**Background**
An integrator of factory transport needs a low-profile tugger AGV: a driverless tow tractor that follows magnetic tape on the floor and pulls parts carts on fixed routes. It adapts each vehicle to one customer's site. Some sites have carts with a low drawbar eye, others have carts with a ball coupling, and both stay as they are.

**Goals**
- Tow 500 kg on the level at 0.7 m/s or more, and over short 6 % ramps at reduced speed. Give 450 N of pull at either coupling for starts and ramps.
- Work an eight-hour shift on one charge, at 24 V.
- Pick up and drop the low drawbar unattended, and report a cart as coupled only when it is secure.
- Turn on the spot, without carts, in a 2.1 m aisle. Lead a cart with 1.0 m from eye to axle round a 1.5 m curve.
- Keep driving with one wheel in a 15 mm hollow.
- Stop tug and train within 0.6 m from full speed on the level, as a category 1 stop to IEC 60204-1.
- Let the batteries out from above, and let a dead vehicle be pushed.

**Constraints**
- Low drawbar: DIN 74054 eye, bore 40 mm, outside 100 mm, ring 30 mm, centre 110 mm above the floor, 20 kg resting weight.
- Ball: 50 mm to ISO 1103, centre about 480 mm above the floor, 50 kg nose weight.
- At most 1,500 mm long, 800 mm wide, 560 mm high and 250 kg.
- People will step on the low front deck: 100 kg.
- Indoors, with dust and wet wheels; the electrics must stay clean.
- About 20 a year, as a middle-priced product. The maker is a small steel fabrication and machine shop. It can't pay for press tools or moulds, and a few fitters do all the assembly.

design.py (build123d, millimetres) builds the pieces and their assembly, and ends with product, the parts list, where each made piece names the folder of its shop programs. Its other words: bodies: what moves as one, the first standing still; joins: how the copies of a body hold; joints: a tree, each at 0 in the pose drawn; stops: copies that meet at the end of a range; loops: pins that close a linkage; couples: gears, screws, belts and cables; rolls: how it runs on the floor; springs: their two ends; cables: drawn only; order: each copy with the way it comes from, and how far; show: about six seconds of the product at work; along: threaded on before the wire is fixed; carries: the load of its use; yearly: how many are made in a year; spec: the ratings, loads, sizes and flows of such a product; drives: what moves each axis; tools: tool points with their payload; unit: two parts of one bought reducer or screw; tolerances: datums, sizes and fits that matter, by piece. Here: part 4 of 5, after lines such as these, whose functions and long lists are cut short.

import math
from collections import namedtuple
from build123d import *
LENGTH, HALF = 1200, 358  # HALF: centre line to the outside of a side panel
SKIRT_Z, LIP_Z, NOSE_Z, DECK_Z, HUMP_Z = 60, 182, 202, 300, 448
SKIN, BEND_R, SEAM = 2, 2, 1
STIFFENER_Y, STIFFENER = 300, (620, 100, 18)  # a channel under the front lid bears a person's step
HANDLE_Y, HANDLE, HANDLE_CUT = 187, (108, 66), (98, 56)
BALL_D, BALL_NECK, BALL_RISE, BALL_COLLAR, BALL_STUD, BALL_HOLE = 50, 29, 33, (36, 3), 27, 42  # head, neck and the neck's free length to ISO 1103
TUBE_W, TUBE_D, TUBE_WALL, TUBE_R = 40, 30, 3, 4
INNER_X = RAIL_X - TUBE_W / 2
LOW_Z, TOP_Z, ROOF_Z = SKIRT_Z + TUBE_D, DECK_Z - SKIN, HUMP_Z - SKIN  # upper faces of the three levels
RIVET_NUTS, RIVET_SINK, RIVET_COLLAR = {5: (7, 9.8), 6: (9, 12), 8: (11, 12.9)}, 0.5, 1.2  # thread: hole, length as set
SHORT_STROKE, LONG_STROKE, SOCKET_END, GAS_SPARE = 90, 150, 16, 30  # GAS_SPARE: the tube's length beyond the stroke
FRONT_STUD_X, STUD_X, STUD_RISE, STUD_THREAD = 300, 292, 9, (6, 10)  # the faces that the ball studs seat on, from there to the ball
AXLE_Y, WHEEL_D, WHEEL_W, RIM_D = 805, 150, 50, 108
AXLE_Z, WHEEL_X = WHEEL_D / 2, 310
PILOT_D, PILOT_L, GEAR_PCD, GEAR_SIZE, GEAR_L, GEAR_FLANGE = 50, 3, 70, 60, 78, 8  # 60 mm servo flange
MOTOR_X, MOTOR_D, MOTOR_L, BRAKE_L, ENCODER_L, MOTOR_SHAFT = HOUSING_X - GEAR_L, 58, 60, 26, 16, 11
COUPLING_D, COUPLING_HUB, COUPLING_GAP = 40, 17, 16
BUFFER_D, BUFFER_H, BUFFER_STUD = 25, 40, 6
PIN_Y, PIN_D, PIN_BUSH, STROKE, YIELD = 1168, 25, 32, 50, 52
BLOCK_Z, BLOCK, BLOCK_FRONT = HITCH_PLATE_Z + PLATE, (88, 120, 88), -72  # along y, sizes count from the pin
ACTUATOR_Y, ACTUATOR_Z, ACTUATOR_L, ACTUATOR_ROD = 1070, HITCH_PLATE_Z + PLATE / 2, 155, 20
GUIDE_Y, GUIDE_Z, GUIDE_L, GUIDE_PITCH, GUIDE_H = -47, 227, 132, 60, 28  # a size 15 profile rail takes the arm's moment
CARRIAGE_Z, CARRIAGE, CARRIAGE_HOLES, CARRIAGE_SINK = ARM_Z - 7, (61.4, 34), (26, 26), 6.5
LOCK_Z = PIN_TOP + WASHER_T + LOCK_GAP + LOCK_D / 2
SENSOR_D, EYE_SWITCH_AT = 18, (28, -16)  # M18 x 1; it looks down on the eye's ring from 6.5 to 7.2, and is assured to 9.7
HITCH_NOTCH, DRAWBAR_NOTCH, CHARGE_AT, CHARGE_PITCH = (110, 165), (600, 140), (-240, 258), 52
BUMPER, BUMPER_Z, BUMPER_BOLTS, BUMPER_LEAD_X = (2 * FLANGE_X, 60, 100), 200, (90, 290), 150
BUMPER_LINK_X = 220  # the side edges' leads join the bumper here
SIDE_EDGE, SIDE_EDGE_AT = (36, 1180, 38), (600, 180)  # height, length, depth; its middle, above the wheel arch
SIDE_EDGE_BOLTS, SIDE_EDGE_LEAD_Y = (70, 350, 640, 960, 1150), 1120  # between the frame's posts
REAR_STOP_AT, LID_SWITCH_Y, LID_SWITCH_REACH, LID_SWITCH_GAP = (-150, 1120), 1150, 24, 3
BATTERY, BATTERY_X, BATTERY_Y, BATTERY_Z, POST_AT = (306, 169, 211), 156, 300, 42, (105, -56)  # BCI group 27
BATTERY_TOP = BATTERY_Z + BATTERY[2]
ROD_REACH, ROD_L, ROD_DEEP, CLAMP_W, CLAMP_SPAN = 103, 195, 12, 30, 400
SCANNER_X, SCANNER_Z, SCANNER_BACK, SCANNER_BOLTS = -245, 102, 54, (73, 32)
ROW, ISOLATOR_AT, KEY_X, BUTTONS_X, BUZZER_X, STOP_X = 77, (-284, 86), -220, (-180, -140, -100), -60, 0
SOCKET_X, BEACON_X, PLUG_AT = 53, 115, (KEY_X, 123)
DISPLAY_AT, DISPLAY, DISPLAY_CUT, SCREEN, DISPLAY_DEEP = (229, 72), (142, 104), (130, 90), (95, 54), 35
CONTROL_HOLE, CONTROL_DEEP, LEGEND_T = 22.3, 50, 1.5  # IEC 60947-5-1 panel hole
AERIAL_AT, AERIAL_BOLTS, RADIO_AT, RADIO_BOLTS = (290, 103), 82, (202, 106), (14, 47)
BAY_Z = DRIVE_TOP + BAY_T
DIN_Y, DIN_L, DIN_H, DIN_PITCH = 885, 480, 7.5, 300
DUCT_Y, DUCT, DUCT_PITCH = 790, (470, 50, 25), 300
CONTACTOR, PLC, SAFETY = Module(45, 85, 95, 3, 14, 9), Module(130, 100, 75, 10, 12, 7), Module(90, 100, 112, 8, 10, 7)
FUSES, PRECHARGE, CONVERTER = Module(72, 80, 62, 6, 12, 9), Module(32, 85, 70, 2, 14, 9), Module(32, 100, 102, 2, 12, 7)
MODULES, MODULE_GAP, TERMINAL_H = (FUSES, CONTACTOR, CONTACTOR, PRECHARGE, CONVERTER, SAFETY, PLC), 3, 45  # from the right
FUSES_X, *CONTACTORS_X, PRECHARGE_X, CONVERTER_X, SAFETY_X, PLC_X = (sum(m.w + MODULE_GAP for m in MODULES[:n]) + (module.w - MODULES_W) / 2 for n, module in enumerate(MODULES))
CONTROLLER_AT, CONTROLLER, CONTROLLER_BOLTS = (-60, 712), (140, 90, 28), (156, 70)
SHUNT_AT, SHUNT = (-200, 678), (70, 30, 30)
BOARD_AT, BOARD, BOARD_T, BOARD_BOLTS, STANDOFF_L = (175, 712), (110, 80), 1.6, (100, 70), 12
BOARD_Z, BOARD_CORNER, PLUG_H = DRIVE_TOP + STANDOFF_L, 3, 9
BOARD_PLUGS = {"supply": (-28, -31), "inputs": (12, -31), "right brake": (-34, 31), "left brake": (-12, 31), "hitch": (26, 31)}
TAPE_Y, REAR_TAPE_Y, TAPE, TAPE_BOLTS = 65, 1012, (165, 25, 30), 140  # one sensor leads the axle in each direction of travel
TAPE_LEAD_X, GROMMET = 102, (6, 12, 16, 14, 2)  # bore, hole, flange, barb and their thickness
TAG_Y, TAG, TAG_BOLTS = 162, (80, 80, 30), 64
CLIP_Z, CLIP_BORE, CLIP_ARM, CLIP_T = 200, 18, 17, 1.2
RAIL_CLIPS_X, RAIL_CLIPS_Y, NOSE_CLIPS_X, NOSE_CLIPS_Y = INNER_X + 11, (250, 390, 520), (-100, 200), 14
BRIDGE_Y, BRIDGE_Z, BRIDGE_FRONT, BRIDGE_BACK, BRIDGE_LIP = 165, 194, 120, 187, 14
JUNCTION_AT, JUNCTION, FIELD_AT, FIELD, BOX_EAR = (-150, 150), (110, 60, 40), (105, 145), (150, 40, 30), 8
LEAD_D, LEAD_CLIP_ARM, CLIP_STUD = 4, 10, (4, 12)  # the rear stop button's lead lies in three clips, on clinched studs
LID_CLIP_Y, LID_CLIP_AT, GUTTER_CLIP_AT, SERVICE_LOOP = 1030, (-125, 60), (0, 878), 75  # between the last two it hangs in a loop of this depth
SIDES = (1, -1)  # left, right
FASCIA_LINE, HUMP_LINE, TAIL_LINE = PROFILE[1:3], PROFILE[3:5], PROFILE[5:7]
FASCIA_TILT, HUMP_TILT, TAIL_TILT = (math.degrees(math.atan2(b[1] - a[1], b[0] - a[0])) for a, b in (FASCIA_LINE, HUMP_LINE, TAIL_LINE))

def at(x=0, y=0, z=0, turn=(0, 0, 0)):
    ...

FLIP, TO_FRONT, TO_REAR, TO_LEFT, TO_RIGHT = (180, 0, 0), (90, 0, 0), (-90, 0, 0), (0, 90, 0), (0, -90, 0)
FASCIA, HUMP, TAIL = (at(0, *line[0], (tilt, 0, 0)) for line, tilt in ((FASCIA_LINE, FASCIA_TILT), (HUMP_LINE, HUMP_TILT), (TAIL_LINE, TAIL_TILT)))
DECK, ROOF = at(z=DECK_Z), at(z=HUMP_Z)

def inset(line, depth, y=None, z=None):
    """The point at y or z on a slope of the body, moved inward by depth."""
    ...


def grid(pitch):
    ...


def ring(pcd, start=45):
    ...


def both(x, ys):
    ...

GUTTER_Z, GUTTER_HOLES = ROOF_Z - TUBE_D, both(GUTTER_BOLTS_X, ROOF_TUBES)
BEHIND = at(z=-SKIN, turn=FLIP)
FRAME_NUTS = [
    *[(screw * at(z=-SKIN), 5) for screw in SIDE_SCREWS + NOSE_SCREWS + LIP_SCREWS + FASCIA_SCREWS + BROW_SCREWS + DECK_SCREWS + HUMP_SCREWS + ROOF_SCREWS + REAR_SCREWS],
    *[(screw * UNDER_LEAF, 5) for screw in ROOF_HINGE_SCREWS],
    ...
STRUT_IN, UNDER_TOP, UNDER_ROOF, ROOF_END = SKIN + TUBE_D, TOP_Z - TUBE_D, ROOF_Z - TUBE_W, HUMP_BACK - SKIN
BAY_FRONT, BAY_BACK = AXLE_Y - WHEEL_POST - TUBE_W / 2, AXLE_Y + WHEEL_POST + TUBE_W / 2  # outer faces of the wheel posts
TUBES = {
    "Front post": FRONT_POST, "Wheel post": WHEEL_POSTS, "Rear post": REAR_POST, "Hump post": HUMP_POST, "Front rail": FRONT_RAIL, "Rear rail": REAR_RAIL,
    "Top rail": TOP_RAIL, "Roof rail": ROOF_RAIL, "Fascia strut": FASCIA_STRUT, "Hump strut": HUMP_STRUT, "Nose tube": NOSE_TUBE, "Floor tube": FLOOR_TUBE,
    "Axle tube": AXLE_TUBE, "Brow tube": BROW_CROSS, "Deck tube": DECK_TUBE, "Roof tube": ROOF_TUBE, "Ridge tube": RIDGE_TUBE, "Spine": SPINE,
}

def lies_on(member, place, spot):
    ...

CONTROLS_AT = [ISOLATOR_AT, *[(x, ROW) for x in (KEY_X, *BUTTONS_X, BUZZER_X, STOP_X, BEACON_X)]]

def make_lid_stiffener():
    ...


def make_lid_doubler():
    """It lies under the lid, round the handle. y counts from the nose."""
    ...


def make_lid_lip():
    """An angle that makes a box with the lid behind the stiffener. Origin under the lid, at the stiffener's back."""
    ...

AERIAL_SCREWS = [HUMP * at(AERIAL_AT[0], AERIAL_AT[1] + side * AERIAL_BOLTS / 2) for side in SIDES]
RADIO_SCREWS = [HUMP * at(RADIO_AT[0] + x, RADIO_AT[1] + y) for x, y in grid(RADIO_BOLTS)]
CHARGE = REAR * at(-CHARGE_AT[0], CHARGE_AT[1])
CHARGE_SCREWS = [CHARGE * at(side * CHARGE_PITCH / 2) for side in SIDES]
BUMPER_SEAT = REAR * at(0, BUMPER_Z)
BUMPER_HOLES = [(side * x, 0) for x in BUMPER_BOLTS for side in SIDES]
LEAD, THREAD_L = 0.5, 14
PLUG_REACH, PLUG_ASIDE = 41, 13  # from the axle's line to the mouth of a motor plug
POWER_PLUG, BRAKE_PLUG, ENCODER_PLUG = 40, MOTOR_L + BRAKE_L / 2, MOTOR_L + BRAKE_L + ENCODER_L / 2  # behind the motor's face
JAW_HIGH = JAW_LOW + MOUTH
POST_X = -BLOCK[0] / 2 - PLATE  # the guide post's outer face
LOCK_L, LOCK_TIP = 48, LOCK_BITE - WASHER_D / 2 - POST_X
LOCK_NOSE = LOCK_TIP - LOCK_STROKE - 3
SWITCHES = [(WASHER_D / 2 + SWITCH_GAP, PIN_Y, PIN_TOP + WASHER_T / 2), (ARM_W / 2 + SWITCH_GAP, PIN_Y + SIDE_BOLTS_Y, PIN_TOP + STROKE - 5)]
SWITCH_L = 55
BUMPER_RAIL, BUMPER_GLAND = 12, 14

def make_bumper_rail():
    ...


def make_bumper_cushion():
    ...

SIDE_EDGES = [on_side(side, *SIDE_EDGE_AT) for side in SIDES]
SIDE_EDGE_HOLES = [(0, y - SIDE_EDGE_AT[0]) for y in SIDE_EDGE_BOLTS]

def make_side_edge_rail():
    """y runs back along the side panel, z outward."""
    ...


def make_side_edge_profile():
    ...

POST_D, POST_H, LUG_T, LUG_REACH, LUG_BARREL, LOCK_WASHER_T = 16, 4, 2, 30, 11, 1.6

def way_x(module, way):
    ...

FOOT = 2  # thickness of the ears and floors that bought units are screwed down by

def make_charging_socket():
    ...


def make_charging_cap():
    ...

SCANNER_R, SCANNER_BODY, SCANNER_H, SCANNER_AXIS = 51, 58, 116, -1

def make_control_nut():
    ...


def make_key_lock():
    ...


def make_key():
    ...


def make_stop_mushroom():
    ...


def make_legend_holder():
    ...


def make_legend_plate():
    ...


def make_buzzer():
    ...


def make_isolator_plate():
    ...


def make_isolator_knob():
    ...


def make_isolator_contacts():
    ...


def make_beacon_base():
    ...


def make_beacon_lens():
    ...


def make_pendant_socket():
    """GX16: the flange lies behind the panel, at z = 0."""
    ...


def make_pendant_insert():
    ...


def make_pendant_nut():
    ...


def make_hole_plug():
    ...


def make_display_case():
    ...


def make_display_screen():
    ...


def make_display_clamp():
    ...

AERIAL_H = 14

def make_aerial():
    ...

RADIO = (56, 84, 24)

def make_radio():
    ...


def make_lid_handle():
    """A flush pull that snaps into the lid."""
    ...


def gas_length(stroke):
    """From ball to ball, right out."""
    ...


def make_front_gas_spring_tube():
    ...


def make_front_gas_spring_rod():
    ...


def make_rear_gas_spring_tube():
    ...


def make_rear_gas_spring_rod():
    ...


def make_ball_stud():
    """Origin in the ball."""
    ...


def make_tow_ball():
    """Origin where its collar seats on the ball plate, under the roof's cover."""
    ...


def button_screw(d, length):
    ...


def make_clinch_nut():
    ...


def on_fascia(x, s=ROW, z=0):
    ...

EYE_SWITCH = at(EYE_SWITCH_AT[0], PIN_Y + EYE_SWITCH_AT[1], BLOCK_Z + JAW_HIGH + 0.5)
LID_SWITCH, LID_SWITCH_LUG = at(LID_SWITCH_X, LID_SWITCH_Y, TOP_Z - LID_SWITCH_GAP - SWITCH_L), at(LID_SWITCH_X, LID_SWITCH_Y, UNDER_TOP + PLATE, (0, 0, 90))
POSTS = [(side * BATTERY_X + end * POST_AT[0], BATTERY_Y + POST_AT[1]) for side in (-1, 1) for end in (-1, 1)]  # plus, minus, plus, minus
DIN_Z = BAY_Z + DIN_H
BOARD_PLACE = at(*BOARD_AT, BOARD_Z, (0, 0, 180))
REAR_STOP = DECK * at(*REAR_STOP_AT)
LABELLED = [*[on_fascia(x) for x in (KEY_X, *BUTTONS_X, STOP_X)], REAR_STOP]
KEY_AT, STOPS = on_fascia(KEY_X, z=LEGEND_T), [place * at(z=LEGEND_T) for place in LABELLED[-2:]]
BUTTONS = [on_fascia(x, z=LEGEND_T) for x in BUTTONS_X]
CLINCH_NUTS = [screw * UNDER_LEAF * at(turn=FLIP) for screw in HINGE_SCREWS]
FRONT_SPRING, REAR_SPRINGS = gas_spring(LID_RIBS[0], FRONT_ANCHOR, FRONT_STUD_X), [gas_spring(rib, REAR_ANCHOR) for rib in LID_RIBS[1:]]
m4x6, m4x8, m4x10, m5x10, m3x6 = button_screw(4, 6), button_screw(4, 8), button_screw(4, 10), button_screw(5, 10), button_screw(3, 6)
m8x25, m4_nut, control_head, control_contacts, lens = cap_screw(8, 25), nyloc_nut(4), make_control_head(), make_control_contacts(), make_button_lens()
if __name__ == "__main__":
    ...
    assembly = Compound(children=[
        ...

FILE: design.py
        at(0, STIFFENER_Y, TOP_Z - STIFFENER[2], FLIP) * make_lid_stiffener(),  # Lid stiffener-1
        at(z=TOP_Z) * make_lid_doubler(),  # Lid doubler-1
        at(0, STIFFENER_Y + STIFFENER[1] / 2, TOP_Z) * make_lid_lip(),  # Lid lip-1
        FRONT_SPRING.tube * make_front_gas_spring_tube(),  # Front gas spring tube-1
        FRONT_SPRING.rod * make_front_gas_spring_rod(),  # Front gas spring rod-1
        *[place * make_ball_stud() for place in FRONT_SPRING],  # Front ball stud
        *[spring.tube * make_rear_gas_spring_tube() for spring in REAR_SPRINGS],  # Rear gas spring tube
        *[spring.rod * make_rear_gas_spring_rod() for spring in REAR_SPRINGS],  # Rear gas spring rod
        *[place * make_ball_stud() for spring in REAR_SPRINGS for place in spring],  # Rear ball stud
        *[place * make_clinch_nut() for place in CLINCH_NUTS],  # Clinch nut
        DECK * at(0, HANDLE_Y) * make_lid_handle(),  # Lid handle-1
        at(0, AXLE_Y, ROOF_Z) * make_tow_ball(),  # Tow ball-1
        HUMP * at(*AERIAL_AT) * make_aerial(),  # Aerial-1
        *[place * at(z=AERIAL_H) * button_screw(4, 25) for place in AERIAL_SCREWS],  # Aerial screw
        *[place * BEHIND * m4_nut for place in AERIAL_SCREWS],  # Aerial nut
        HUMP * at(*RADIO_AT, -SKIN) * make_radio(),  # Radio-1
        *[place * m3x6 for place in RADIO_SCREWS],  # Radio screw
        CHARGE * make_charging_socket(),  # Charging socket-1
        CHARGE * make_charging_cap(),  # Charging cap-1
        *[place * at(z=FOOT) * button_screw(4, 12) for place in CHARGE_SCREWS],  # Socket screw
        *[place * BEHIND * m4_nut for place in CHARGE_SCREWS],  # Socket nut
        BUMPER_SEAT * make_bumper_rail(),  # Bumper rail-1
        BUMPER_SEAT * make_bumper_cushion(),  # Bumper cushion-1
        *[BUMPER_SEAT * at(*hole) * BEHIND * m5x10 for hole in BUMPER_HOLES],  # Bumper screw
        *[seat * make_side_edge_rail() for seat in SIDE_EDGES],  # Side edge rail
        *[seat * make_side_edge_profile() for seat in SIDE_EDGES],  # Side edge profile
        *[seat * at(*hole) * BEHIND * m5x10 for seat in SIDE_EDGES for hole in SIDE_EDGE_HOLES],  # Side edge screw
        # controls
        on_fascia(*ISOLATOR_AT) * make_isolator_plate(),  # Isolator plate-1
        on_fascia(*ISOLATOR_AT) * make_isolator_knob(),  # Isolator knob-1
        on_fascia(*ISOLATOR_AT) * make_isolator_contacts(),  # Isolator contacts-1
        *[place * make_legend_holder() for place in LABELLED],  # Legend holder
        *[place * make_legend_plate() for place in LABELLED],  # Legend plate
        KEY_AT * control_head,  # Key switch head-1
        KEY_AT * make_key_lock(),  # Key switch lock-1
        KEY_AT * make_key(),  # Switch key-1
        KEY_AT * control_contacts,  # Key switch contacts-1
        *[place * control_head for place in BUTTONS],  # Button head
        BUTTONS[0] * lens,  # Amber lens-1
        BUTTONS[1] * lens,  # Blue lens-1
        BUTTONS[2] * lens,  # Green lens-1
        *[place * control_contacts for place in BUTTONS],  # Button contacts
        *[place * control_head for place in STOPS],  # Emergency stop head
        *[place * make_stop_mushroom() for place in STOPS],  # Emergency stop button
        *[place * control_contacts for place in STOPS],  # Emergency stop contacts
        on_fascia(BUZZER_X) * make_buzzer(),  # Buzzer-1
        on_fascia(BEACON_X) * make_beacon_base(),  # Beacon base-1
        on_fascia(BEACON_X) * make_beacon_lens(),  # Beacon lens-1
        *[place * at(z=-SKIN) * make_control_nut() for place in [*[on_fascia(x, s) for x, s in CONTROLS_AT], REAR_STOP]],  # Control nut
        on_fascia(SOCKET_X, z=-SKIN) * make_pendant_socket(),  # Pendant socket-1
        on_fascia(SOCKET_X, z=-SKIN) * make_pendant_insert(),  # Pendant socket insert-1
        on_fascia(SOCKET_X) * make_pendant_nut(),  # Pendant socket nut-1
        on_fascia(*PLUG_AT) * make_hole_plug(),  # Hole plug-1
        on_fascia(*DISPLAY_AT) * make_display_case(),  # Display case-1
        on_fascia(*DISPLAY_AT) * make_display_screen(),  # Display screen-1
        *[on_fascia(*DISPLAY_AT) * at(turn=(0, 0, turn)) * make_display_clamp() for turn in (0, 180)],  # Display clamp
    ])


# ================================================================ harness
def laid(body, d, *corners):
    """Points and directions on one body, through these corners with bends of 3.4 diameters."""
    points = [Vector(p) for p in corners]
    ways = [(b - a).normalized() for a, b in zip(points, points[1:])]
    through = [(points[0], ways[0])]
    for corner, before, after in zip(points[1:], ways, ways[1:]):
        reach = 3.4 * d * math.tan(math.radians(before.get_angle(after) / 2))
        through += [(corner - before * reach, before), (corner + after * reach, after)]
    through.append((points[-1], ways[-1]))
    return [[body, [round(v, 2) for v in p], [round(v, 3) for v in way]] for p, way in through]


def cable(d, colour, *corners, start=()):
    """A cable that is fixed to the frame; start: a stretch before that, on another body."""
    return {"d": d, "finish": f"{colour} rubber", "through": [*start, *laid("frame", d, *corners)]}


WIRE_Z, DUCT_Z, LOOP = DIN_Z + TERMINAL_H, BAY_Z + 11, CLIP_BORE / 2 + CLIP_T
LANE_X, SLOTS = INNER_X - LOOP, {"inner": (-4.1, 2.3), "outer": (4.1, 2.3), "low": (0, -4.7)}  # three cables in a clip: outward, up
K1, K2, AT_PLC, AT_SAFETY = (CONTACTOR, CONTACTORS_X[0]), (CONTACTOR, CONTACTORS_X[1]), (PLC, PLC_X), (SAFETY, SAFETY_X)
AT_FUSES, AT_PRECHARGE, AT_CONVERTER = (FUSES, FUSES_X), (PRECHARGE, PRECHARGE_X), (CONVERTER, CONVERTER_X)


def terminal(unit, way, y):
    """From y, in line with a terminal of a unit on the rail, into that terminal."""
    module, x = unit
    return [(x + way_x(module, way), v, WIRE_Z) for v in (y, DIN_Y + math.copysign(module.length / 2 - 2, y - DIN_Y))]


def drop(unit, way, z, y):
    """The same, coming down or up from the height z."""
    run = terminal(unit, way, y)
    return [(run[0][0], y, z), *run]


def jumper(d, colour, start, end, y, z):
    return cable(d, colour, *drop(*start, z, y)[::-1], *drop(*end, z, y))


def lane(number):
    return DUCT_Y + 5 * (number - 4)


def in_duct(start, end, number, colour="blue"):
    return jumper(4, colour, start, end, lane(number), DUCT_Z)


def trunk(side, slot, y0, y1):
    """From y0, past the battery in the clips under the top rail, and through the wheel post's clip to y1."""
    out, up = SLOTS[slot]
    high = [(side * (RAIL_CLIPS_X + CLIP_ARM + out), y, UNDER_TOP - LOOP + up) for y in (y0, RAIL_CLIPS_Y[-1] + 25 + 2 * out)]
    return high + [(side * (LANE_X + out), y, CLIP_Z + up) for y in (BAY_FRONT - 35 + 2 * out, y1)]


def behind_fascia(x, s, depth, level):
    """From the back of a control, square to the fascia, down to a level above the castor beam."""
    start = on_fascia(x, s, -depth).position
    return [start, Vector(x, start.Y + (start.Z - level) * math.tan(math.radians(FASCIA_TILT)), level)]


def on_box(place, size, side, y, z, away):
    """From a way off, into the left or right face of a box on the bridge."""
    return [(place[0] + side * (size[0] / 2 + v), y, z) for v in (away, 0)]


def lead_from_right(number, x, depth):
    start, corner = behind_fascia(x, ROW, depth, BRIDGE_Z + 2 + 4 * number)
    return cable(4, "grey", start, corner, (BUZZER_X + 22, corner.Y, corner.Z), *on_box(FIELD_AT, FIELD, -1, FIELD_SIDE_Y, corner.Z, 40))


def lead_from_ahead(x, depth):
    return cable(4, "grey", *behind_fascia(x, ROW, depth, FIELD_Z), (x, FIELD_AT[1] - FIELD[1] / 2, FIELD_Z))


def on_controller(side, y, away):
    return [(CONTROLLER_AT[0] + side * (CONTROLLER[0] / 2 + v), CONTROLLER_AT[1] + y, CONTROLLER_Z) for v in (away, 0)]


def motor_lead(side, behind, y):
    """From a motor plug, forward under the axle tube to y."""
    x, z = side * (MOTOR_X - behind), AXLE_Z - side * PLUG_ASIDE
    return [(x, AXLE_Y - PLUG_REACH, z), (x, 750, z), (x, 720, AXLE_Z), (x, y, AXLE_Z)]


def to_motor_controller(side, behind, d, colour, aside):
    x, front = CONTROLLER_AT[0] + side * aside, CONTROLLER_AT[1] - CONTROLLER[1] / 2
    return cable(d, colour, *motor_lead(side, behind, front - 32), (x, front - 32, CONTROLLER_Z), (x, front, CONTROLLER_Z))


def to_speed_input(side, way):
    """From an encoder's rear plug, under the axle tube and up between the brake levers, to the safety controller."""
    x, y, z = side * (MOTOR_X - ENCODER_PLUG), BEHIND_Y + 14, AXLE_Z + side * PLUG_ASIDE
    return cable(5, "green", (x, AXLE_Y + PLUG_REACH, z), (x, 860, z), (x, 890, AXLE_Z), (x, y, AXLE_Z), (x, y, AXLE_Z + 32), *drop(AT_SAFETY, way, WIRE_Z - 32, y))


def board_plug(name, z):
    x, y, top = (BOARD_PLACE * at(*BOARD_PLUGS[name], BOARD_T + PLUG_H)).position
    return [(x, y, z), (x, y, top)]


def brake_lead(side, plug, y, z):
    end = board_plug(plug, WIRE_Z)
    return cable(4, "black", *motor_lead(side, BRAKE_PLUG, y), (side * (MOTOR_X - BRAKE_PLUG), y, z), (end[0][0], y, z), (end[0][0], y, WIRE_Z), *end)


def from_post(number, y):
    return [(POSTS[number][0], v, LUG_Z) for v in (POSTS[number][1] - LUG_REACH, y)]


def switch_lead(way, *start):
    """Out to the left, then forward to the back of the PLC."""
    end = terminal(AT_PLC, way, BEHIND_Y + 15)
    return cable(4, "grey", *start, (end[0][0], *start[-1][1:]), *end)


def on_hump(x, s, depth):
    return (HUMP * at(x, s, -depth)).position


def under_rear_lid(x, s):
    return (TAIL * at(x, s, -LEAD_DEEP)).position


ISOLATOR_X, ISOLATOR_S, POLE = *ISOLATOR_AT, 21
BLOCK_DEEP, RADIO_DEEP, LUG_Z = CONTROL_DEEP - LEGEND_T, SKIN + RADIO[2] / 2, BATTERY_TOP + POST_H + 3
FIELD_Z, FIELD_SIDE_Y, CONTROLLER_Z, BEHIND_Y = BRIDGE_Z + 18, FIELD_AT[1] - 13, BAY_Z + 14, DIN_Y + 77
RADIO_PLUG = on_hump(RADIO_AT[0], RADIO_AT[1] - RADIO[1] / 2, RADIO_DEEP), on_hump(RADIO_AT[0], 30, RADIO_DEEP)
ISOLATOR_IN, ISOLATOR_OUT = (behind_fascia(ISOLATOR_X + way * POLE, ISOLATOR_S + POLE, CONTROL_DEEP, BRIDGE_Z + 21) for way in SIDES)
STOP_LEAD, DISPLAY_LEAD = behind_fascia(STOP_X, ROW, BLOCK_DEEP, FIELD_Z - 8), behind_fascia(*DISPLAY_AT, DISPLAY_DEEP, FIELD_Z)
NOSE_LANE = (NOSE_CLIPS_Y + CLIP_ARM, LOW_Z + LOOP)
LEAD_DEEP, LOOP_LEG = SKIN + CLIP_T + LEAD_D / 2, 20  # the lead's axis under a sheet's far face; from a clip to the loop's bend
UNDER_LID = laid("rear lid", LEAD_D, *[(REAR_STOP_AT[0], y, z) for y, z in ((REAR_STOP_AT[1] - 20, 268), (LID_CLIP_Y + 55, 268), (LID_CLIP_Y + 25, DECK_Z - LEAD_DEEP),
                                                                          inset(TAIL_LINE, LEAD_DEEP, z=DECK_Z - LEAD_DEEP))],
                 *[under_rear_lid(x, LID_CLIP_AT[1]) for x in (REAR_STOP_AT[0], LID_CLIP_AT[0] + 6)])
LOOP_END = Vector(GUTTER_CLIP_AT[0] - LOOP_LEG, GUTTER_CLIP_AT[1], GUTTER_Z - LEAD_DEEP)
LOOP_FOOT = [LOOP_END + Vector(-n * LOOP_LEG, LOOP_LEG, -SERVICE_LOOP) for n in (2, 1)]

# Rails
#   Battery, 24 V, 40 A: two 12 V 100 Ah batteries, the junction's plug and 40 A fuse, the isolator, the fuse block's bus; all 10 mm2 (red and black, d 7).
#     Every lead under 6 mm2 starts at a fuse of its own.
#   Drives, 24 V, 25 A rated and 38 A for seconds: from the bus through the first poles of contactors 1 and 2 in series to the motor controller. Nothing bridges contactor 1.
#     The precharge module lies across contactor 2 only (6 mm2, red, d 5). On a reset contactor 1 and the module's relay close, 47 ohms fill the controller's
#     capacitors in 0.5 s, contactor 2 closes and the relay opens. With the contactors open, the shunt regulator takes what the motors give back (black, d 6).
#   Brakes and hitch, 24 V, 3 A: from a 5 A fuse through the second poles of both contactors to the driver board, with its minus in the same cable.
#     The motors can't feed this rail, so either contactor alone closes both brakes, whatever the PLC does.
#   Controls, 24 V, 5 A: from a 5 A fuse through the converter to the PLC and the safety controller.
#   Charging, 24 V, 20 A: from the capped socket through the junction's 25 A fuse to the battery, two cores of 4 mm2 (black, d 8).
# Loads, each on a cable that holds all its cores
#   Motors, 11 A rated each: the motor controller's two channels (orange, d 8), which hold them to 19 A, or 30 N m a wheel, so that the ball's pull can't lift the nose. Hall sensors and the encoders' counting tracks: its feedback inputs (green, d 6).
#   The encoders' safe tracks and the switches of the brake levers: straight to the safety controller (green, d 5), which holds reversing to 0.15 m/s, and a spot turn to 0.08 m/s at the nose.
#   Brakes, 0.4 A each: the driver board's two MOSFET outputs (black). Hitch actuator, 2 A: its reversing relays (black). No two of the board's five plugs are alike.
#   Pin lock, 0.4 A, and the switch that sees its bolt out: an output and an input of the PLC (black).
#   Safety controller, two channels each (yellow): both stop buttons, the scanner, the bumper in series with both side edges, the rear lid's switch; one: the charging plug's pilot.
#     Three safe outputs feed the coils of both contactors and of the precharge relay, and it reads their mirror contacts (blue); the fourth holds off the motor controller's quick stop (yellow).
#   Key switch, buttons, buzzer, beacon, pendant socket, display, front tape sensor, tag reader: the bus module, and from there CAN to the PLC (grey, violet).
#   Radio, rear tape sensor, and the switches for pin down, arm up and eye in the jaw: the PLC (grey). A cart counts as coupled with the eye seen, the pin down and the bolt out.
#   The PLC commands the motor controller over CAN, in a cable that also holds its logic supply, and the driver board by four outputs.
# A safety stop is of category 1 (IEC 60204-1, SS1): the quick stop brakes both motors at 15 N m, 400 N in all, which the tyres hold down to a friction of 0.4.
#   The contactors and the brakes drop once the encoders stand, at once if the speed doesn't fall, and after 2 s at the latest.
#   Tug and train stop in 0.5 m from full speed on the level, and in 0.3 m down 6 %, where tags set 0.3 m/s.
CABLES = [
    # batteries, junction and isolator
    cable(7, "red", *from_post(0, 168), *[(JUNCTION_AT[0] - 40, 168, z) for z in (LUG_Z, BRIDGE_Z + JUNCTION[2])]),
    cable(7, "black", *from_post(1, 172), *from_post(2, 172)[::-1]),
    cable(7, "black", *from_post(3, 174), (POSTS[3][0], 174, BRIDGE_Z + 4), (JUNCTION_AT[0] + JUNCTION[0] / 2, 174, BRIDGE_Z + 4)),
    cable(7, "red", *ISOLATOR_IN, on_box(JUNCTION_AT, JUNCTION, -1, *tuple(ISOLATOR_IN[1])[1:], 0)[1]),
    cable(7, "red", *ISOLATOR_OUT, (ISOLATOR_X - POLE, 186, ISOLATOR_OUT[1].Z), *trunk(-1, "low", 228, 765), *terminal(AT_FUSES, 0, 820)),
    cable(7, "black", *on_box(JUNCTION_AT, JUNCTION, -1, 158, BRIDGE_Z + 32, 55)[::-1], *trunk(-1, "inner", 230, 735), *on_controller(-1, -12, 85)),
    cable(8, "black", *on_box(JUNCTION_AT, JUNCTION, -1, 172, BRIDGE_Z + 16, 55)[::-1], *trunk(-1, "outer", 205, 1000), *[(CHARGE_AT[0] - 8, y, CHARGE_AT[1]) for y in (1110, LENGTH - 45)]),
    # drives
    jumper(7, "red", (AT_FUSES, 1), (K1, 0), DIN_Y - 67, WIRE_Z + 50),
    cable(7, "red", *terminal(K1, 0, DIN_Y + 67)[::-1], *terminal(K2, 0, DIN_Y + 67)),
    cable(7, "red", *terminal(K2, 0, 762)[::-1], (on_controller(-1, 13, 30)[0][0], 762, WIRE_Z), *on_controller(-1, 13, 30)),
    cable(4, "black", *terminal(AT_FUSES, 2, 760)[::-1], *on_controller(-1, 0, 72)),
    jumper(5, "red", (K2, 0), (AT_PRECHARGE, 0), DIN_Y + 63, WIRE_Z + 45),
    cable(5, "red", *terminal(AT_PRECHARGE, 1, lane(6))[::-1], *[(CONTROLLER_AT[0] + 20, y, DUCT_Z + 7) for y in (lane(5), CONTROLLER_AT[1] + CONTROLLER[1] / 2)]),
    cable(6, "black", (SHUNT_AT[0] + SHUNT[0] / 2, SHUNT_AT[1] + 9, CONTROLLER_Z), on_controller(-1, SHUNT_AT[1] + 9 - CONTROLLER_AT[1], 0)[1]),
    *[to_motor_controller(side, POWER_PLUG, 8, "orange", 50) for side in SIDES],
    *[to_motor_controller(side, ENCODER_PLUG, 6, "green", 20) for side in SIDES],
    cable(4, "violet", *terminal(AT_PLC, 1, 762)[::-1], *on_controller(1, -12, 50)),
    # brakes and hitch
    in_duct((AT_FUSES, 5), (K1, 1), 7, "red"),
    jumper(4, "red", (K1, 1), (K2, 1), DIN_Y + 56, WIRE_Z + 28),
    cable(5, "red", *drop(K2, 1, DUCT_Z, lane(2))[::-1], *[(board_plug("supply", 0)[0][0], lane(2), z) for z in (DUCT_Z, WIRE_Z)], *board_plug("supply", WIRE_Z)),
    cable(4, "grey", *terminal(AT_PLC, 4, 800)[::-1], *board_plug("inputs", WIRE_Z)),
    brake_lead(1, "left brake", 653, 110),
    brake_lead(-1, "right brake", 648, 104),
    cable(5, "black", *[(x, ACTUATOR_Y, ACTUATOR_Z + 32) for x in (30, 150)], (LANE_X, 1000, CLIP_Z), (LANE_X, 885, CLIP_Z), (250, 830, 220), (250, 740, 220), *board_plug("hitch", 220)),
    cable(4, "black", *[(POST_X - LOCK_L - x, PIN_Y, LOCK_Z) for x in (0, 20)], (POST_X - LOCK_L - 20, BEHIND_Y - 7, DUCT_Z + 8), *drop(AT_PLC, 4, DUCT_Z + 8, BEHIND_Y - 7)),
    switch_lead(1, *[tuple((EYE_SWITCH * at(z=SWITCH_L + z)).position) for z in (0, 16)]),
    *[switch_lead(way, (x + SWITCH_L, y, z)) for way, (x, y, z) in zip((3, 2), SWITCHES)],
    # controls
    in_duct((AT_FUSES, 4), (AT_CONVERTER, 0), 0),
    in_duct((AT_CONVERTER, 1), (AT_SAFETY, 2), 7),
    jumper(4, "blue", (AT_CONVERTER, 1), (AT_PLC, 0), DIN_Y + 65, WIRE_Z + 28),
    in_duct((AT_SAFETY, 5), (AT_PLC, 0), 0),
    *[lead_from_right(number, x, BLOCK_DEEP) for number, x in enumerate((KEY_X, *BUTTONS_X))],
    lead_from_right(4, BUZZER_X, CONTROL_DEEP),
    lead_from_ahead(SOCKET_X, SKIN + 10),
    lead_from_ahead(BEACON_X, 16),
    cable(5, "grey", *DISPLAY_LEAD, *on_box(FIELD_AT, FIELD, 1, FIELD_SIDE_Y, FIELD_Z, DISPLAY_AT[0] - FIELD_AT[0] - FIELD[0] / 2)),
    cable(5, "grey", (TAPE[0] / 2, TAPE_Y, 42), *[(TAPE_LEAD_X, y, z) for y, z in ((TAPE_Y, 42), (TAPE_Y, FIELD_Z), (FIELD_AT[1] - FIELD[1] / 2, FIELD_Z))]),
    cable(5, "grey", (TAPE[0] / 2, REAR_TAPE_Y, 42), *[(TAPE_LEAD_X, REAR_TAPE_Y, z) for z in (42, 95)], *drop(AT_PLC, 6, WIRE_Z - 40, BEHIND_Y + 15)),
    cable(5, "grey", (TAG[0] / 2, 195, 42), (75, 195, 42), (75, 195, FIELD_Z), (75, FIELD_AT[1] + FIELD[1] / 2, FIELD_Z)),
    cable(6, "violet", *on_box(FIELD_AT, FIELD, 1, 158, FIELD_Z + 6, 85)[::-1], *trunk(1, "inner", 230, 735), *terminal(AT_PLC, 9, 800)),
    cable(4, "grey", *RADIO_PLUG, (RADIO_AT[0], RADIO_PLUG[1].Y, 245), *drop(AT_PLC, 7, 245, 800)),
    cable(3, "black", on_hump(*AERIAL_AT, 0), on_hump(*AERIAL_AT, RADIO_DEEP), on_hump(RADIO_AT[0] + RADIO[0] / 2, AERIAL_AT[1], RADIO_DEEP)),
    # stop circuit
    in_duct((AT_SAFETY, 0), (K2, 2), 6),
    in_duct((AT_SAFETY, 1), (K1, 2), 4),
    in_duct((AT_SAFETY, 4), (AT_PRECHARGE, 0), 3),
    cable(4, "yellow", *terminal(AT_SAFETY, 3, 762)[::-1], *on_controller(1, 13, 39)),
    to_speed_input(1, 4),
    to_speed_input(-1, 2),
    cable(5, "yellow", *STOP_LEAD, (298, STOP_LEAD[1].Y, STOP_LEAD[1].Z), (298, 182, FIELD_Z + 4), *trunk(1, "low", 228, lane(4)), (255, lane(4), DUCT_Z), *drop(AT_SAFETY, 6, DUCT_Z, lane(4))),
    cable(6, "yellow", *[(x, NOSE_LANE[0], 135) for x in (SCANNER_X + SCANNER_R, -165)], *[(x, *NOSE_LANE) for x in (-125, 308)], (308, 60, 200), (308, 186, 210), *trunk(1, "outer", 212, lane(8)),
          (255, lane(8), DUCT_Z), *drop(AT_SAFETY, 7, DUCT_Z, lane(8))),
    # The rear button's lead hangs in a service loop beside the hinge; the lid's whole swing takes up less than half of its slack.
    cable(LEAD_D, "yellow", *LOOP_FOOT, LOOP_END, (SAFETY_X + way_x(SAFETY, 1), LOOP_END.Y, LOOP_END.Z), *drop(AT_SAFETY, 1, 240, BEHIND_Y + 5), start=UNDER_LID),
    cable(5, "yellow", *[(BUMPER_LEAD_X, y, z) for y, z in ((LENGTH - BUMPER_GLAND, BUMPER_Z), (1170, BUMPER_Z), (1140, 170))], *terminal(AT_SAFETY, 6, BEHIND_Y + 20)),
    *[cable(4, "yellow", (side * (HALF - BUMPER_GLAND), SIDE_EDGE_LEAD_Y, SIDE_EDGE_AT[1]), (side * BUMPER_LINK_X, SIDE_EDGE_LEAD_Y, SIDE_EDGE_AT[1]),
            (side * BUMPER_LINK_X, 1165, BUMPER_Z), (side * BUMPER_LINK_X, LENGTH - BUMPER_GLAND, BUMPER_Z)) for side in SIDES],
    cable(4, "yellow", LID_SWITCH.position, LID_SWITCH.position - Vector(0, 0, 25), (250, BEHIND_Y, DUCT_Z), *drop(AT_SAFETY, 7, DUCT_Z, BEHIND_Y)),
    cable(4, "yellow", *[(CHARGE_AT[0] + 8, y, z) for y, z in ((LENGTH - 45, CHARGE_AT[1]), (1120, CHARGE_AT[1]), (BEHIND_Y, DUCT_Z))], *drop(AT_SAFETY, 0, DUCT_Z, BEHIND_Y)),
]


# ================================================================ pieces
def made(material, finish, *names):
    return {name: {"folder": name.lower().replace(" ", "_"), "material": material, "finish": finish} for name in names}


def standard(size, finish, *names):
    return {name: {"bought": size, "finish": finish} for name in names}


def locked(size, finish, *names):
    return standard(f"{size} with thread lock", finish, *names)


def unit(bought, *parts):
    """The parts of one bought unit: name, material, finish, grams and any threads."""
    return {name: {"bought": bought, "material": material, "finish": finish, "grams": grams, **({"threads": threads} if threads else {})}
            for name, material, finish, grams, *threads in parts}


def thread(male, d, pitch, start, end):
    return {"male": male, "d": d, "pitch": pitch, "from": list(start), "to": list(end)}


def tapped(d, pitch, points, z, depth):
    return [thread(False, d, pitch, (*point, z), (*point, z + depth)) for point in points]


def rivet_thread(d, pitch):
    return thread(False, d, pitch, (0, 0, -TUBE_WALL - RIVET_COLLAR), (0, 0, -RIVET_NUTS[d][1]))


def gas_unit(lid, stroke, newtons, tube_grams, rod_grams):
    stud = thread(True, STUD_THREAD[0], 1, (0, 0, -STUD_RISE), (0, 0, -STUD_RISE - STUD_THREAD[1]))
    return unit(f"gas spring 6/15, stroke {stroke}, length {gas_length(stroke)}, {newtons} N, ball sockets, studs with thread lock",
                (f"{lid} gas spring tube", "steel", "black paint", tube_grams), (f"{lid} gas spring rod", "steel", "chrome", rod_grams), (f"{lid} ball stud", "steel", ZINC, 6, stud))


STEEL, ALUMINIUM, BRONZE = "mild steel S235", "aluminium 6061-T6", "sintered bronze"
RED, FRAME_GREY, ZINC, BLACK_STEEL, BLACK, GREY = "#c4161c paint", "dark grey paint", "zinc steel", "blackened steel", "black plastic", "light grey plastic"
BARREL, HUB_SCREW = thread(True, 22, 1.5, (0, 0, -SKIN), (0, 0, -12)), [(0, y, COUPLING_HUB / 2) for y in (9, COUPLING_D / 2)]
SENSOR_THREAD = thread(True, SENSOR_D, 1, (0, 0, 1), (0, 0, SWITCH_L - 1))
PIECES = {
    **made(STEEL, FRAME_GREY, *TUBES, "Drive plate", "Hitch plate", "Ball plate", "Pivot lug", "Actuator lug", "Front spring lug", "Rear spring lug"),
    **made(STEEL, FRAME_GREY, "Battery tray", "Tail castor riser", "Tail castor pad", "Funnel cheek", "Lid switch lug"),
    **made("steel DC01", FRAME_GREY, "Wheel box"),
    **made(STEEL, RED, "Lid rib", "Front lid rib", "Lid doubler"),
    **made("steel DC01", RED, "Side panel", "Nose panel", "Fascia", "Front lid", "Deck", "Hump front", "Hump top", "Rear lid", "Rear panel", "Lid stiffener", "Lid lip"),
    **made(STEEL, ZINC, "Castor beam", "Castor pad", "Keeper plate", "Switch plate", "Clamp bar", "Lift arm", "Guide post", "Scanner bracket"),
    **made("structural steel S355", ZINC, "Hitch block"),
    **made("steel C45", ZINC, "Wheel spacer", "Wheel washer"),
    "Pin washer": made("steel C45", ZINC, "Wheel washer")["Wheel washer"],
    **made("alloy steel 42CrMo4", BLACK_STEEL, "Axle", "Tow pin", "Pivot pin"),
    **made(ALUMINIUM, "aluminium", "Drive housing", "Bearing cap", "Pivot block"),
    **made("aluminium 5052-H32", "aluminium", "Sensor plate", "Front belly pan", "Rear belly pan"),
    **made("galvanised steel DX51D", ZINC, "Electrical plate", "Cable bridge", "Gutter"),
    **made("spring steel", "steel", "Pin spring"),
    **made("PA12", BLACK, "Scanner guard"),
    **made("FR4", "green plastic", "Driver board"),
    **locked("ISO7380 M5x10", BLACK_STEEL, "Keeper screw", "Switch plate screw", "Plate screw", "Bumper screw", "Side edge screw"),
    **locked("ISO7380 M5x12", BLACK_STEEL, "Side screw", "Nose screw", "Fascia screw", "Top screw", "Hump screw", "Rear screw", "Clip screw", "Bridge screw", "Scanner screw", "Gutter screw"),
    **locked("ISO7380 M5x16", BLACK_STEEL, "Sensor plate screw", "Bracket screw", "Pan screw"),
    **standard("ISO7380 M3x6 with locking nylon patch", ZINC, "Board screw", "Radio screw"),
    **locked("ISO7380 M4x6", ZINC, "Rail screw", "Unit screw"),
    **locked("ISO7380 M4x8", ZINC, "Box screw"),
    **standard("ISO7380 M4x8 with locking nylon patch", ZINC, "Guard screw"),
    **standard("ISO7380 M4x10 with locking nylon patch", ZINC, "Sensor screw"),
    **standard("ISO7380 M4x12", ZINC, "Socket screw"),
    **standard("ISO7380 M4x25", ZINC, "Aerial screw"),
    **locked("ISO7380 M8x16", ZINC, "Pin screw"),
    **locked("ISO10642 M5x12", BLACK_STEEL, "Hinge screw"),
    **locked("ISO10642 M5x20", BLACK_STEEL, "Ridge screw"),
    **locked("ISO4762 M4x16", BLACK_STEEL, "Motor screw"),
    **locked("ISO4762 M4x30", BLACK_STEEL, "Carriage screw"),
    **locked("ISO4762 M5x16", BLACK_STEEL, "Cap screw", "Guide rail screw"),
    **locked("ISO4762 M5x20", BLACK_STEEL, "Gearbox screw"),
    **locked("ISO4762 M6x10", ZINC, "Tail castor screw"),
    **standard("ISO4762 M6x45", ZINC, "Clevis bolt"),
    **locked("ISO4762 M8x20", ZINC, "Guide post screw"),
    **locked("ISO4762 M8x25", ZINC, "Housing screw"),
    **locked("ISO4762 M8x35", ZINC, "Pivot block screw", "Castor screw"),
    **locked("ISO4762 M12x25", ZINC, "Hitch screw"),
    **standard("ISO4017 M6x12", ZINC, "Terminal bolt"),
    **locked("ISO4017 M8x20", ZINC, "Wheel bolt"),
    **locked("ISO4026 M5x8", BLACK_STEEL, "Axle hub screw", "Gearbox hub screw", "Levelling screw"),
    **standard("ISO10511 M4", ZINC, "Aerial nut", "Socket nut", "Clip nut"),
    **standard("ISO4032 M8", ZINC, "Rod lock nut"),
    **standard("ISO7040 M8", ZINC, "Clamp nut"),
    **standard("ISO4032 M16", "steel", "Ball nut"),
    **standard("ISO7040 M6", ZINC, "Clevis nut"),
    **standard("ISO2338 6x16", "steel", "Dowel"),
    **standard("CLINCH M5", ZINC, "Clinch nut"),
    **standard("CLINCH M4", ZINC, "Bridge clinch nut"),
    **standard("STUD M4x12", ZINC, "Clip stud"),
    **standard("STANDOFF M3x12", ZINC, "Standoff"),
    **standard("INSERT M4x8", "brass", "Guard insert"),
    **standard(f"ROD M8x{ROD_L}", ZINC, "Clamp rod"),
    **standard("BEARING 6205 2RS", "steel", "Bearing inner ring", "Bearing outer ring"),
    **unit("blind rivet nut M5, reduced head, sheet 0.5-3, steel", ("Rivet nut", "steel", ZINC, 1.64, rivet_thread(5, 0.8))),
    **unit("blind rivet nut M6, reduced head, sheet 0.5-3, steel", ("Buffer rivet nut", "steel", ZINC, 3.4, rivet_thread(6, 1))),
    **unit("blind rivet nut M8, reduced head, sheet 0.5-3, steel", ("Rod rivet nut", "steel", ZINC, 5, rivet_thread(8, 1.25))),
    **unit("spring lock washer M6, DIN 127 B, 6.1 x 11.8 x 1.6", ("Terminal lock washer", "steel", ZINC, 0.86)),
    **unit("shaft circlip DIN 471 25 x 1.2, groove 23.9 x 1.3", ("Circlip", "spring steel", BLACK_STEEL, 1.8)),
    **unit("parallel key DIN6885 A 8 x 7 x 32, steel C45", ("Wheel key", "steel C45", "steel", 13.31)),
    **unit("parallel key DIN6885 A 6 x 6 x 16, steel C45", ("Stub key", "steel C45", "steel", 4.2)),
    **unit("flanged sintered bush 20 x 26 x 20, flange 32 x 3", ("Pivot bush", BRONZE, "bronze", 34)),

    **unit("sintered bronze bush 25 x 32 x 20", ("Lower pin bush", BRONZE, "bronze", 42)),
    **unit("sintered bronze bush 25 x 32 x 32", ("Upper pin bush", BRONZE, "bronze", 67)),
    **unit("rubber buffer 25 x 40, stud M6 x 18 with thread lock", ("Rubber buffer", "rubber", "black rubber", 34, thread(True, BUFFER_STUD, 1, (0, 0, 0), (0, 0, -18)))),
    **unit("tow ball 50 mm, short neck, M16 stud with thread lock, chromed steel", ("Tow ball", "steel", "chrome", 620, thread(True, 16, 2, (0, 0, 0), (0, 0, -BALL_STUD)))),
    **unit("drive wheel 150 x 50, polyurethane on cast iron, bore 25 H7 with keyway, 450 kg",
           ("Wheel tread", "polyurethane", "#3f7fb5 rubber", 500), ("Wheel centre", "cast iron", "black paint", 1700)),
    **unit("plate swivel castor 100 x 32, conductive polyurethane to EN 12527, 128 high, holes 80 x 60, 150 kg",
           ("Castor plate", "steel", ZINC, 295), ("Castor fork", "steel", ZINC, 304), ("Castor wheel", "polyurethane", "dark grey rubber", 198)),
    **unit("low plate swivel castor 35 x 28, nylon, 52 high, holes 48 x 48, 100 kg",
           ("Tail castor plate", "steel", ZINC, 85), ("Tail castor fork", "steel", ZINC, 90), ("Tail castor wheel", "PA6", "white plastic", 29)),
    **unit("jaw coupling size 19, 72 Shore D, 34 N m, 68 N m peak, keyed bores 14 and 20",
           ("Gearbox hub", "steel", BLACK_STEEL, 170, thread(False, 5, 0.8, *HUB_SCREW)), ("Coupling spider", "polyurethane", GREY, 11),
           ("Axle hub", "steel", BLACK_STEEL, 150, thread(False, 5, 0.8, (0, 12.8, COUPLING_HUB / 2), HUB_SCREW[1]))),
    **unit("planetary gearbox 60 mm, 30:1, two stages, 40 N m, 80 N m in an emergency stop, with lip seal",
           ("Gearbox case", "steel", "black paint", 720, *tapped(4, 0.7, ring(GEAR_PCD, 0), -GEAR_L, THREAD_L)), ("Gearbox output", "steel", "steel", 300), ("Gearbox input", "steel", "steel", 150)),
    **unit("brushless servo motor 24 V 200 W, 0.64 N m, 3000 rpm, with 2 N m spring brake, latching hand release with switch, and encoder with a 1024-line and a safe sin/cos track",
           ("Motor stator", "steel", "black paint", 760), ("Motor rotor", "steel", "steel", 260), ("Motor brake", "steel", "steel", 340), ("Brake disc", "steel", "steel", 50),
           ("Motor encoder", "aluminium", BLACK, 70), ("Encoder disc", "aluminium", "aluminium", 6), ("Brake lever", "steel", ZINC, 110)),
    **unit("linear actuator 24 V 2 A, 300 N, 25 mm/s, 50 mm stroke, self-locking, with limit switches",
           ("Actuator housing", "aluminium", "aluminium", 720), ("Actuator rod", "stainless steel", "steel", 140)),
    **unit("profile rail guide size 15, rail 132 long and tapped from below, carriage 28 high with holes 26 x 26",
           ("Guide rail", "steel", "steel", 190, *tapped(5, 0.8, [(0, n * GUIDE_PITCH) for n in (-1, 0, 1)], 0, 9)),
           ("Guide carriage", "steel", "steel", 180, *tapped(4, 0.7, grid(CARRIAGE_HOLES), GUIDE_H, -5.5))),
    **unit("bolt solenoid 24 V 10 W, M18 x 1 nose, 8 mm bolt, 10 mm stroke, locks by its spring, with a switch that sees the bolt out",
           ("Pin lock housing", "steel", ZINC, 260, thread(True, SENSOR_D, 1, (0, 0, 0), (0, 0, LOCK_NOSE - 1))), ("Pin lock bolt", "stainless steel", "steel", 34)),
    **unit("inductive proximity switch M18, long range, 12 mm, flush, PNP, 24 V", ("Eye switch", "brass", "nickel", 55, SENSOR_THREAD)),
    **unit("fail-safe inductive switch M18, 5 mm, flush, two OSSD, 24 V", ("Lid switch", "brass", "nickel", 55, SENSOR_THREAD)),
    **unit("thin nut M18 x 1", ("Sensor nut", "brass", "nickel", 8, thread(False, SENSOR_D, 1, (0, 0, 0), (0, 0, 4)))),
    **unit(f"safety bumper {BUMPER[0]:g} x 60 x 100, foam with mitred live ends on an aluminium rail, two channels, trips under 150 N, takes two side edges in series",
           ("Bumper rail", "aluminium", "aluminium", 850, *tapped(5, 0.8, BUMPER_HOLES, 0, 10)), ("Bumper cushion", "foam", "black rubber", 460)),
    **unit(f"safety edge {SIDE_EDGE[1]} x {SIDE_EDGE[0]} x {SIDE_EDGE[2]}, rubber profile on an aluminium rail, two channels, trips under 150 N and then yields 10 mm",
           ("Side edge rail", "aluminium", "aluminium", 600, *tapped(5, 0.8, SIDE_EDGE_HOLES, 0, 10)), ("Side edge profile", "rubber", "black rubber", 600)),
    **unit("inductive proximity switch M12, 4 mm, PNP, 24 V", ("Proximity switch", "brass", "nickel", 28, thread(True, 12, 1, (0, 0, 1), (0, 0, SWITCH_L - 1)))),
    **unit("thin nut M12 x 1", ("Switch nut", "brass", "nickel", 4, thread(False, 12, 1, (0, 0, 0), (0, 0, 4)))),
    **unit("sealed deep-cycle lead battery 12 V 100 Ah, M6 terminals, two lifting handles",
           ("Battery", "ABS", "dark grey plastic", 29000, *tapped(6, 1, both(POST_AT[0], POST_AT[1:]), BATTERY[2] + POST_H, -THREAD_L))),
    **unit("insulated ring cable lug 10 mm2, M6", ("Cable lug", "copper", "tin", 6)),
    **unit("push-on battery terminal cap", ("Terminal cap", "rubber", "black rubber", 2)),
    **unit("battery junction box with 50 A plug, 40 A main fuse, 25 A charging fuse and minus bar", ("Battery junction", "PA6", BLACK, 380)),
    **unit(f"DIN rail EN 60715 35 x 7.5, {DIN_L} long", ("DIN rail", "steel", ZINC, 170)),
    **unit("contactor 40 A DC, two poles, coil 24 V, with mirror contact", ("Contactor", "PA6", "dark grey plastic", 480)),
    **unit("PLC 24 V 10 W, 14 inputs, 10 outputs, CAN and Ethernet", ("PLC", "PC-ABS", "dark grey plastic", 550)),
    **unit("safety controller 24 V 3 W, 16 inputs, speed monitor for two sin/cos encoders, four safe outputs with timed stop", ("Safety controller", "PC-ABS", "yellow plastic", 300)),
    **unit("fuse terminal block on a 10 mm2 bus, two 5 A fuses, with a minus terminal", ("Fuse terminals", "PA6", GREY, 220)),
    **unit("precharge module: 47 ohm resistor, 1 A fuse and relay with 24 V coil and mirror contact", ("Precharge module", "PA6", GREY, 140)),
    **unit("shunt regulator for a 24 V drive bus, opens at 32 V, 30 A peak, with its resistor", ("Shunt regulator", "aluminium", "aluminium", 90)),
    **unit("CAN bus module 24 V 2 W, 8 inputs, 8 outputs, four device ports, IP67", ("Bus module", "PA6", BLACK, 200)),
    **unit("DC converter 24 V to 24 V, 120 W", ("Converter", "aluminium", "aluminium", 420)),
    **unit("snap-on end clamp for a 35 mm rail", ("End clamp", "PA6", GREY, 7)),
    **unit("slotted wiring duct 50 x 25", ("Wiring duct", "PVC", GREY, 85)),
    **unit("two-channel brushless motor controller 24 V, 2 x 30 A, CAN, quick stop input", ("Motor controller", "aluminium", "black paint", 480)),
    **unit("cable P-clip 18 mm", ("Cable clip", "PA6", BLACK, 2)),
    **unit("cable P-clip 4 mm", ("Lead clip", "PA6", BLACK, 0.55)),
    **unit("rubber grommet for a 12 mm hole, 12 x 6, 3 mm panel", ("Grommet", "rubber", "black rubber", 1)),
    **unit("magnetic tape guide sensor 160 mm, 24 V, CAN", ("Tape sensor", "ABS", BLACK, 250, *tapped(4, 0.7, both(TAPE_BOLTS / 2, (0,)), 0, -8))),
    **unit("RFID tag reader 24 V", ("Tag reader", "ABS", BLACK, 220, *tapped(4, 0.7, both(TAG_BOLTS / 2, (0,)), 0, -8))),
    **unit("safety laser scanner 24 V 4 W, 3 m protective field",
           ("Scanner body", "aluminium", "yellow paint", 640, *[thread(False, 5, 0.8, (x, SCANNER_BACK, z), (x, SCANNER_BACK - 9, z)) for x, z in both(SCANNER_BOLTS[0] / 2, SCANNER_BOLTS[1:])]),
           ("Scanner window", "PC", BLACK, 150), ("Scanner display", "PC", BLACK, 10)),
    **unit("Wi-Fi client radio 24 V 3 W", ("Radio", "aluminium", "aluminium", 180, *tapped(3, 0.5, grid(RADIO_BOLTS), 0, -8))),
    **unit("twin Wi-Fi aerial on a panel base", ("Aerial", "ABS", BLACK, 55)),
    **unit("panel battery charging socket 24 V 50 A, two shrouded poles and a pilot contact, with cap", ("Charging socket", "PC", GREY, 60), ("Charging cap", "rubber", "black rubber", 7)),
    **unit("torque hinge 50 x 50, 2.5 N m, for M5", ("Hinge fixed leaf", "zinc", BLACK, 70), ("Hinge moving leaf", "zinc", BLACK, 50)),
    **gas_unit("Front", SHORT_STROKE, 100, 66, 34),
    **gas_unit("Rear", LONG_STROKE, 60, 94, 47),
    **unit("snap-in flush pull 108 x 66", ("Lid handle", "ABS", BLACK, 25)),
    **unit("snap-in blanking plug for an 8 mm hole", ("Hole plug", "PA6", BLACK, 0.3)),
    **unit("main isolator switch 40 A DC, 22 mm fixing, padlockable",
           ("Isolator plate", "PA6", "#e8b417 plastic", 55, BARREL), ("Isolator knob", "PA6", "#b3141a plastic", 40), ("Isolator contacts", "PA6", GREY, 140)),
    **unit("legend holder for 22 mm controls", ("Legend holder", "PA6", BLACK, 2), ("Legend plate", "ABS", "white plastic", 0.5)),
    **unit("key switch 22 mm, metal bezel, two positions, 1 NO",
           ("Key switch head", "zinc", "chrome", 30, BARREL), ("Key switch lock", "zinc", "chrome", 18), ("Switch key", "PA6", BLACK, 6), ("Key switch contacts", "PA6", BLACK, 30)),
    **unit("lit push button 22 mm, metal bezel, momentary, 1 NO, LED 24 V",
           ("Button head", "zinc", "chrome", 30, BARREL), ("Amber lens", "PC", "#f2b36a plastic", 3), ("Blue lens", "PC", "#3d7dff plastic", 3), ("Green lens", "PC", "#2fd08a plastic", 3),
           ("Button contacts", "PA6", BLACK, 30)),
    **unit("emergency stop button 22 mm, metal bezel, 40 mm mushroom, twist release, 2 NC",
           ("Emergency stop head", "zinc", "chrome", 30, BARREL), ("Emergency stop button", "PA6", "#b3141a plastic", 20), ("Emergency stop contacts", "PA6", BLACK, 35)),
    **unit("panel buzzer 22 mm, 24 V, 85 dB", ("Buzzer", "PC", "#8f1016 plastic", 22, BARREL)),
    **unit("flashing LED beacon 70 mm, 24 V 2 W, 22 mm fixing", ("Beacon base", "ABS", BLACK, 25, BARREL), ("Beacon lens", "PC", "#e8860c plastic", 45)),
    **unit("ring nut M22 x 1.5", ("Control nut", "PA6", BLACK, 2, thread(False, 22, 1.5, (0, 0, 0), (0, 0, -5)))),
    **unit("round socket GX16, 4 pins, 5 A",
           ("Pendant socket", "zinc", "nickel", 9, thread(True, 16, 1, (0, 0, 0), (0, 0, 13))), ("Pendant socket insert", "bakelite", BLACK, 3)),
    **unit("thin nut M16 x 1", ("Pendant socket nut", "brass", "nickel", 1.5, thread(False, 16, 1, (0, 0, 0), (0, 0, 2)))),
    **unit("HMI touch display 4.3 inch, 24 V 5 W, with two clamps",
           ("Display case", "ABS", "#22242a plastic", 300), ("Display screen", "glass", "#c9d6e6 plastic", 15), ("Display clamp", "PA6", BLACK, 6)),
}
PIECES["Hitch block"]["threads"] = tapped(SENSOR_D, 1, [EYE_SWITCH_AT], JAW_HIGH, BLOCK[2] - JAW_HIGH)
PIECES["Circlip"]["flexible"] = True
PIECES["Rivet nut"]["set"] = PIECES["Buffer rivet nut"]["set"] = PIECES["Rod rivet nut"]["set"] = True


# ================================================================ bodies, joins and order
def copies(name, last, first=1):
    return [f"{name}-{n}" for n in range(first, last + 1)]


def each(n, *names):
    return [f"{name}-{n}" for name in names]


def share(name, n, count):
    """The nth run of count copies."""
    return copies(name, n * count, (n - 1) * count + 1)


def put(names, way, travel):
    return {"put": [names] if isinstance(names, str) else names, "from": [round(v, 4) for v in way], "travel": travel}


def slip(names, *path):
    return {"put": [names] if isinstance(names, str) else names, "path": [list(move) for move in path]}


def group(name, first, *steps):
    return {"group": name, "steps": [{"put": [first] if isinstance(first, str) else first}, *steps]}


ABOVE, BELOW, AHEAD, ASTERN, LEFT, RIGHT = (0, 0, 1), (0, 0, -1), (0, -1, 0), (0, 1, 0), (1, 0, 0), (-1, 0, 0)
OFF_FASCIA, OFF_HUMP, OFF_TAIL = (Plane(face).z_dir for face in (FASCIA, HUMP, TAIL))
HANDS = ((1, "left", LEFT, RIGHT), (2, "right", RIGHT, LEFT))  # copy number, name, outward, inward
WHEEL_PARTS = ("Axle", "Circlip", "Wheel spacer", "Wheel key", "Stub key", "Wheel tread", "Wheel centre", "Wheel washer", "Wheel bolt",
               "Axle hub", "Coupling spider", "Gearbox hub", "Axle hub screw", "Gearbox hub screw", "Gearbox output")
ROTOR_PARTS = ("Gearbox input", "Motor rotor", "Brake disc", "Encoder disc")
HITCH_PARTS = [*each(1, "Actuator rod", "Lift arm", "Pin spring", "Guide carriage"), *each(2, "Clevis bolt", "Clevis nut"), *copies("Carriage screw", 4)]
REAR_LEGEND, REAR_STOP_NUT = each(len(LABELLED), "Legend holder", "Legend plate"), f"Control nut-{len(CONTROLS_AT) + 1}"
LID_PARTS = {
    "Front": [*each(1, "Front lid", "Lid handle", "Front lid rib", "Lid stiffener", "Lid doubler", "Lid lip"), *share("Hinge moving leaf", 1, 2), *share("Hinge screw", 2, 4), *share("Clinch nut", 2, 4)],
    "Rear": ["Rear lid-1", *copies("Lid rib", 2), *share("Hinge moving leaf", 2, 2), *share("Hinge screw", 3, 4), *share("Clinch nut", 3, 4),
             *[copy for n in (1, 2) for copy in each(n, "Clip stud", "Lead clip", "Clip nut")],
             *each(2, "Emergency stop head", "Emergency stop button", "Emergency stop contacts"), *REAR_LEGEND, REAR_STOP_NUT],
}


def side_welds(n):
    front, back = f"Wheel post-{n}", f"Wheel post-{n + 2}"
    pairs = (("Front post", "Front rail"), ("Front post", "Fascia strut"), ("Fascia strut", "Top rail"), ("Top rail", "Rear post"), ("Rear rail", "Rear post"),
             ("Top rail", "Hump strut"), ("Hump strut", "Roof rail"), ("Roof rail", "Hump post"), ("Hump post", "Top rail"), ("Tail castor riser", "Tail castor pad"))
    across = {f"Front post-{n}": ["Nose tube-1"], f"Front rail-{n}": [front, "Floor tube-1", "Battery tray-1"], f"Rear rail-{n}": [back, "Hitch plate-1"],
              f"Top rail-{n}": [front, back, "Brow tube-1", *copies("Deck tube", 2)], f"Roof rail-{n}": ["Roof tube-1", "Ridge tube-1"],
              f"Rear post-{n}": ["Hitch plate-1"], front: ["Axle tube-1"], back: ["Axle tube-2"], "Drive plate-1": [f"Axle tube-{n}", f"Rear spring lug-{n}"], "Rear lid-1": [f"Lid rib-{n}"],
              "Spine-1": [f"Pivot lug-{n}"], "Hitch plate-1": each(n, "Actuator lug", "Tail castor riser", "Funnel cheek"), f"Wheel box-{n}": [front, back]}
    return [each(n, *pair) for pair in pairs] + [[a, b] for a, others in across.items() for b in others]


def tube_under(spot):
    return next(f"{name}-{n}" for name, member in TUBES.items() for n, place in enumerate(member.places, 1) if lies_on(member, place, spot))


WELDS = [  # MAG fillets on the frame, TIG stitches under the lids
    *side_welds(1), *side_welds(2), *[["Ball plate-1", b] for b in each(1, "Roof tube", "Ridge tube", "Ball nut")],
    each(1, "Spine", "Nose tube"), each(1, "Spine", "Battery tray"), each(1, "Floor tube", "Battery tray"), each(1, "Deck tube", "Front spring lug"), each(1, "Top rail", "Lid switch lug"),
    each(1, "Front lid", "Front lid rib"), each(1, "Front lid", "Lid stiffener"),
    each(1, "Front lid", "Lid doubler"), each(1, "Front lid", "Lid lip"), each(1, "Lid stiffener", "Lid lip"),
]
NUT_SPOTS = {f"{name}-{n}": spot for size, name in zip(RIVET_NUTS, ("Rivet nut", "Buffer rivet nut", "Rod rivet nut"))
             for n, spot in enumerate((spot for spot, d in FRAME_NUTS if d == size), 1)}
PRESSED = [
    *[[ring_copy, f"Axle-{n}"] for n in (1, 2) for ring_copy in share("Bearing inner ring", n, 2)],
    *[[dowel, "Drive plate-1"] for dowel in copies("Dowel", 4)],
    *[[bush, "Pivot block-1"] for bush in copies("Pivot bush", 2)],
    *[[bush, "Hitch block-1"] for bush in each(1, "Lower pin bush", "Upper pin bush")],
    *[[nut, cover] for n, cover in enumerate(each(1, "Deck", "Front lid", "Rear lid"), 1) for nut in share("Clinch nut", n, 4)],  # clinched before the coat, and plugged in it
    *[[f"Clip stud-{n}", sheet] for n, sheet in enumerate(each(1, "Rear lid", "Rear lid", "Gutter"), 1)],
    *[[standoff, "Electrical plate-1"] for standoff in copies("Standoff", 4)],
    *[[nut, "Cable bridge-1"] for nut in copies("Bridge clinch nut", 4)],
    *[[insert, "Scanner guard-1"] for insert in copies("Guard insert", 4)],  # pressed in hot
    *[each(n, "Terminal cap", "Terminal bolt") for n in range(1, 5)],
    each(1, "Charging cap", "Charging socket"),
    *[each(n, "Side edge profile", "Side edge rail") for n in (1, 2)],
]
ON_RAIL = [*copies("Contactor", 2), *each(1, "PLC", "Safety controller", "Fuse terminals", "Precharge module", "Converter")]
SNAPPED = [*[[module, "DIN rail-1"] for module in ON_RAIL + copies("End clamp", 2)], *[each(n, "Circlip", "Axle") for n in (1, 2)], ["Lid handle-1", "Front lid-1"], ["Hole plug-1", "Fascia-1"],
           ["Grommet-1", "Rear belly pan-1"]]
STAKED = [[nut, tube_under(spot)] for nut, spot in NUT_SPOTS.items()]
JOINS = {"weld": WELDS, "press": PRESSED, "snap": SNAPPED, "stake": STAKED}


def side_frame(n, name, outward):
    others = [*each(n, "Front rail", "Wheel post"), f"Wheel post-{n + 2}", *each(n, "Rear rail", "Rear post", "Fascia strut", "Top rail", "Hump post", "Hump strut", "Roof rail")]
    return group(f"{name} side frame", f"Front post-{n}", *[put(tube, outward, 50) for tube in others])
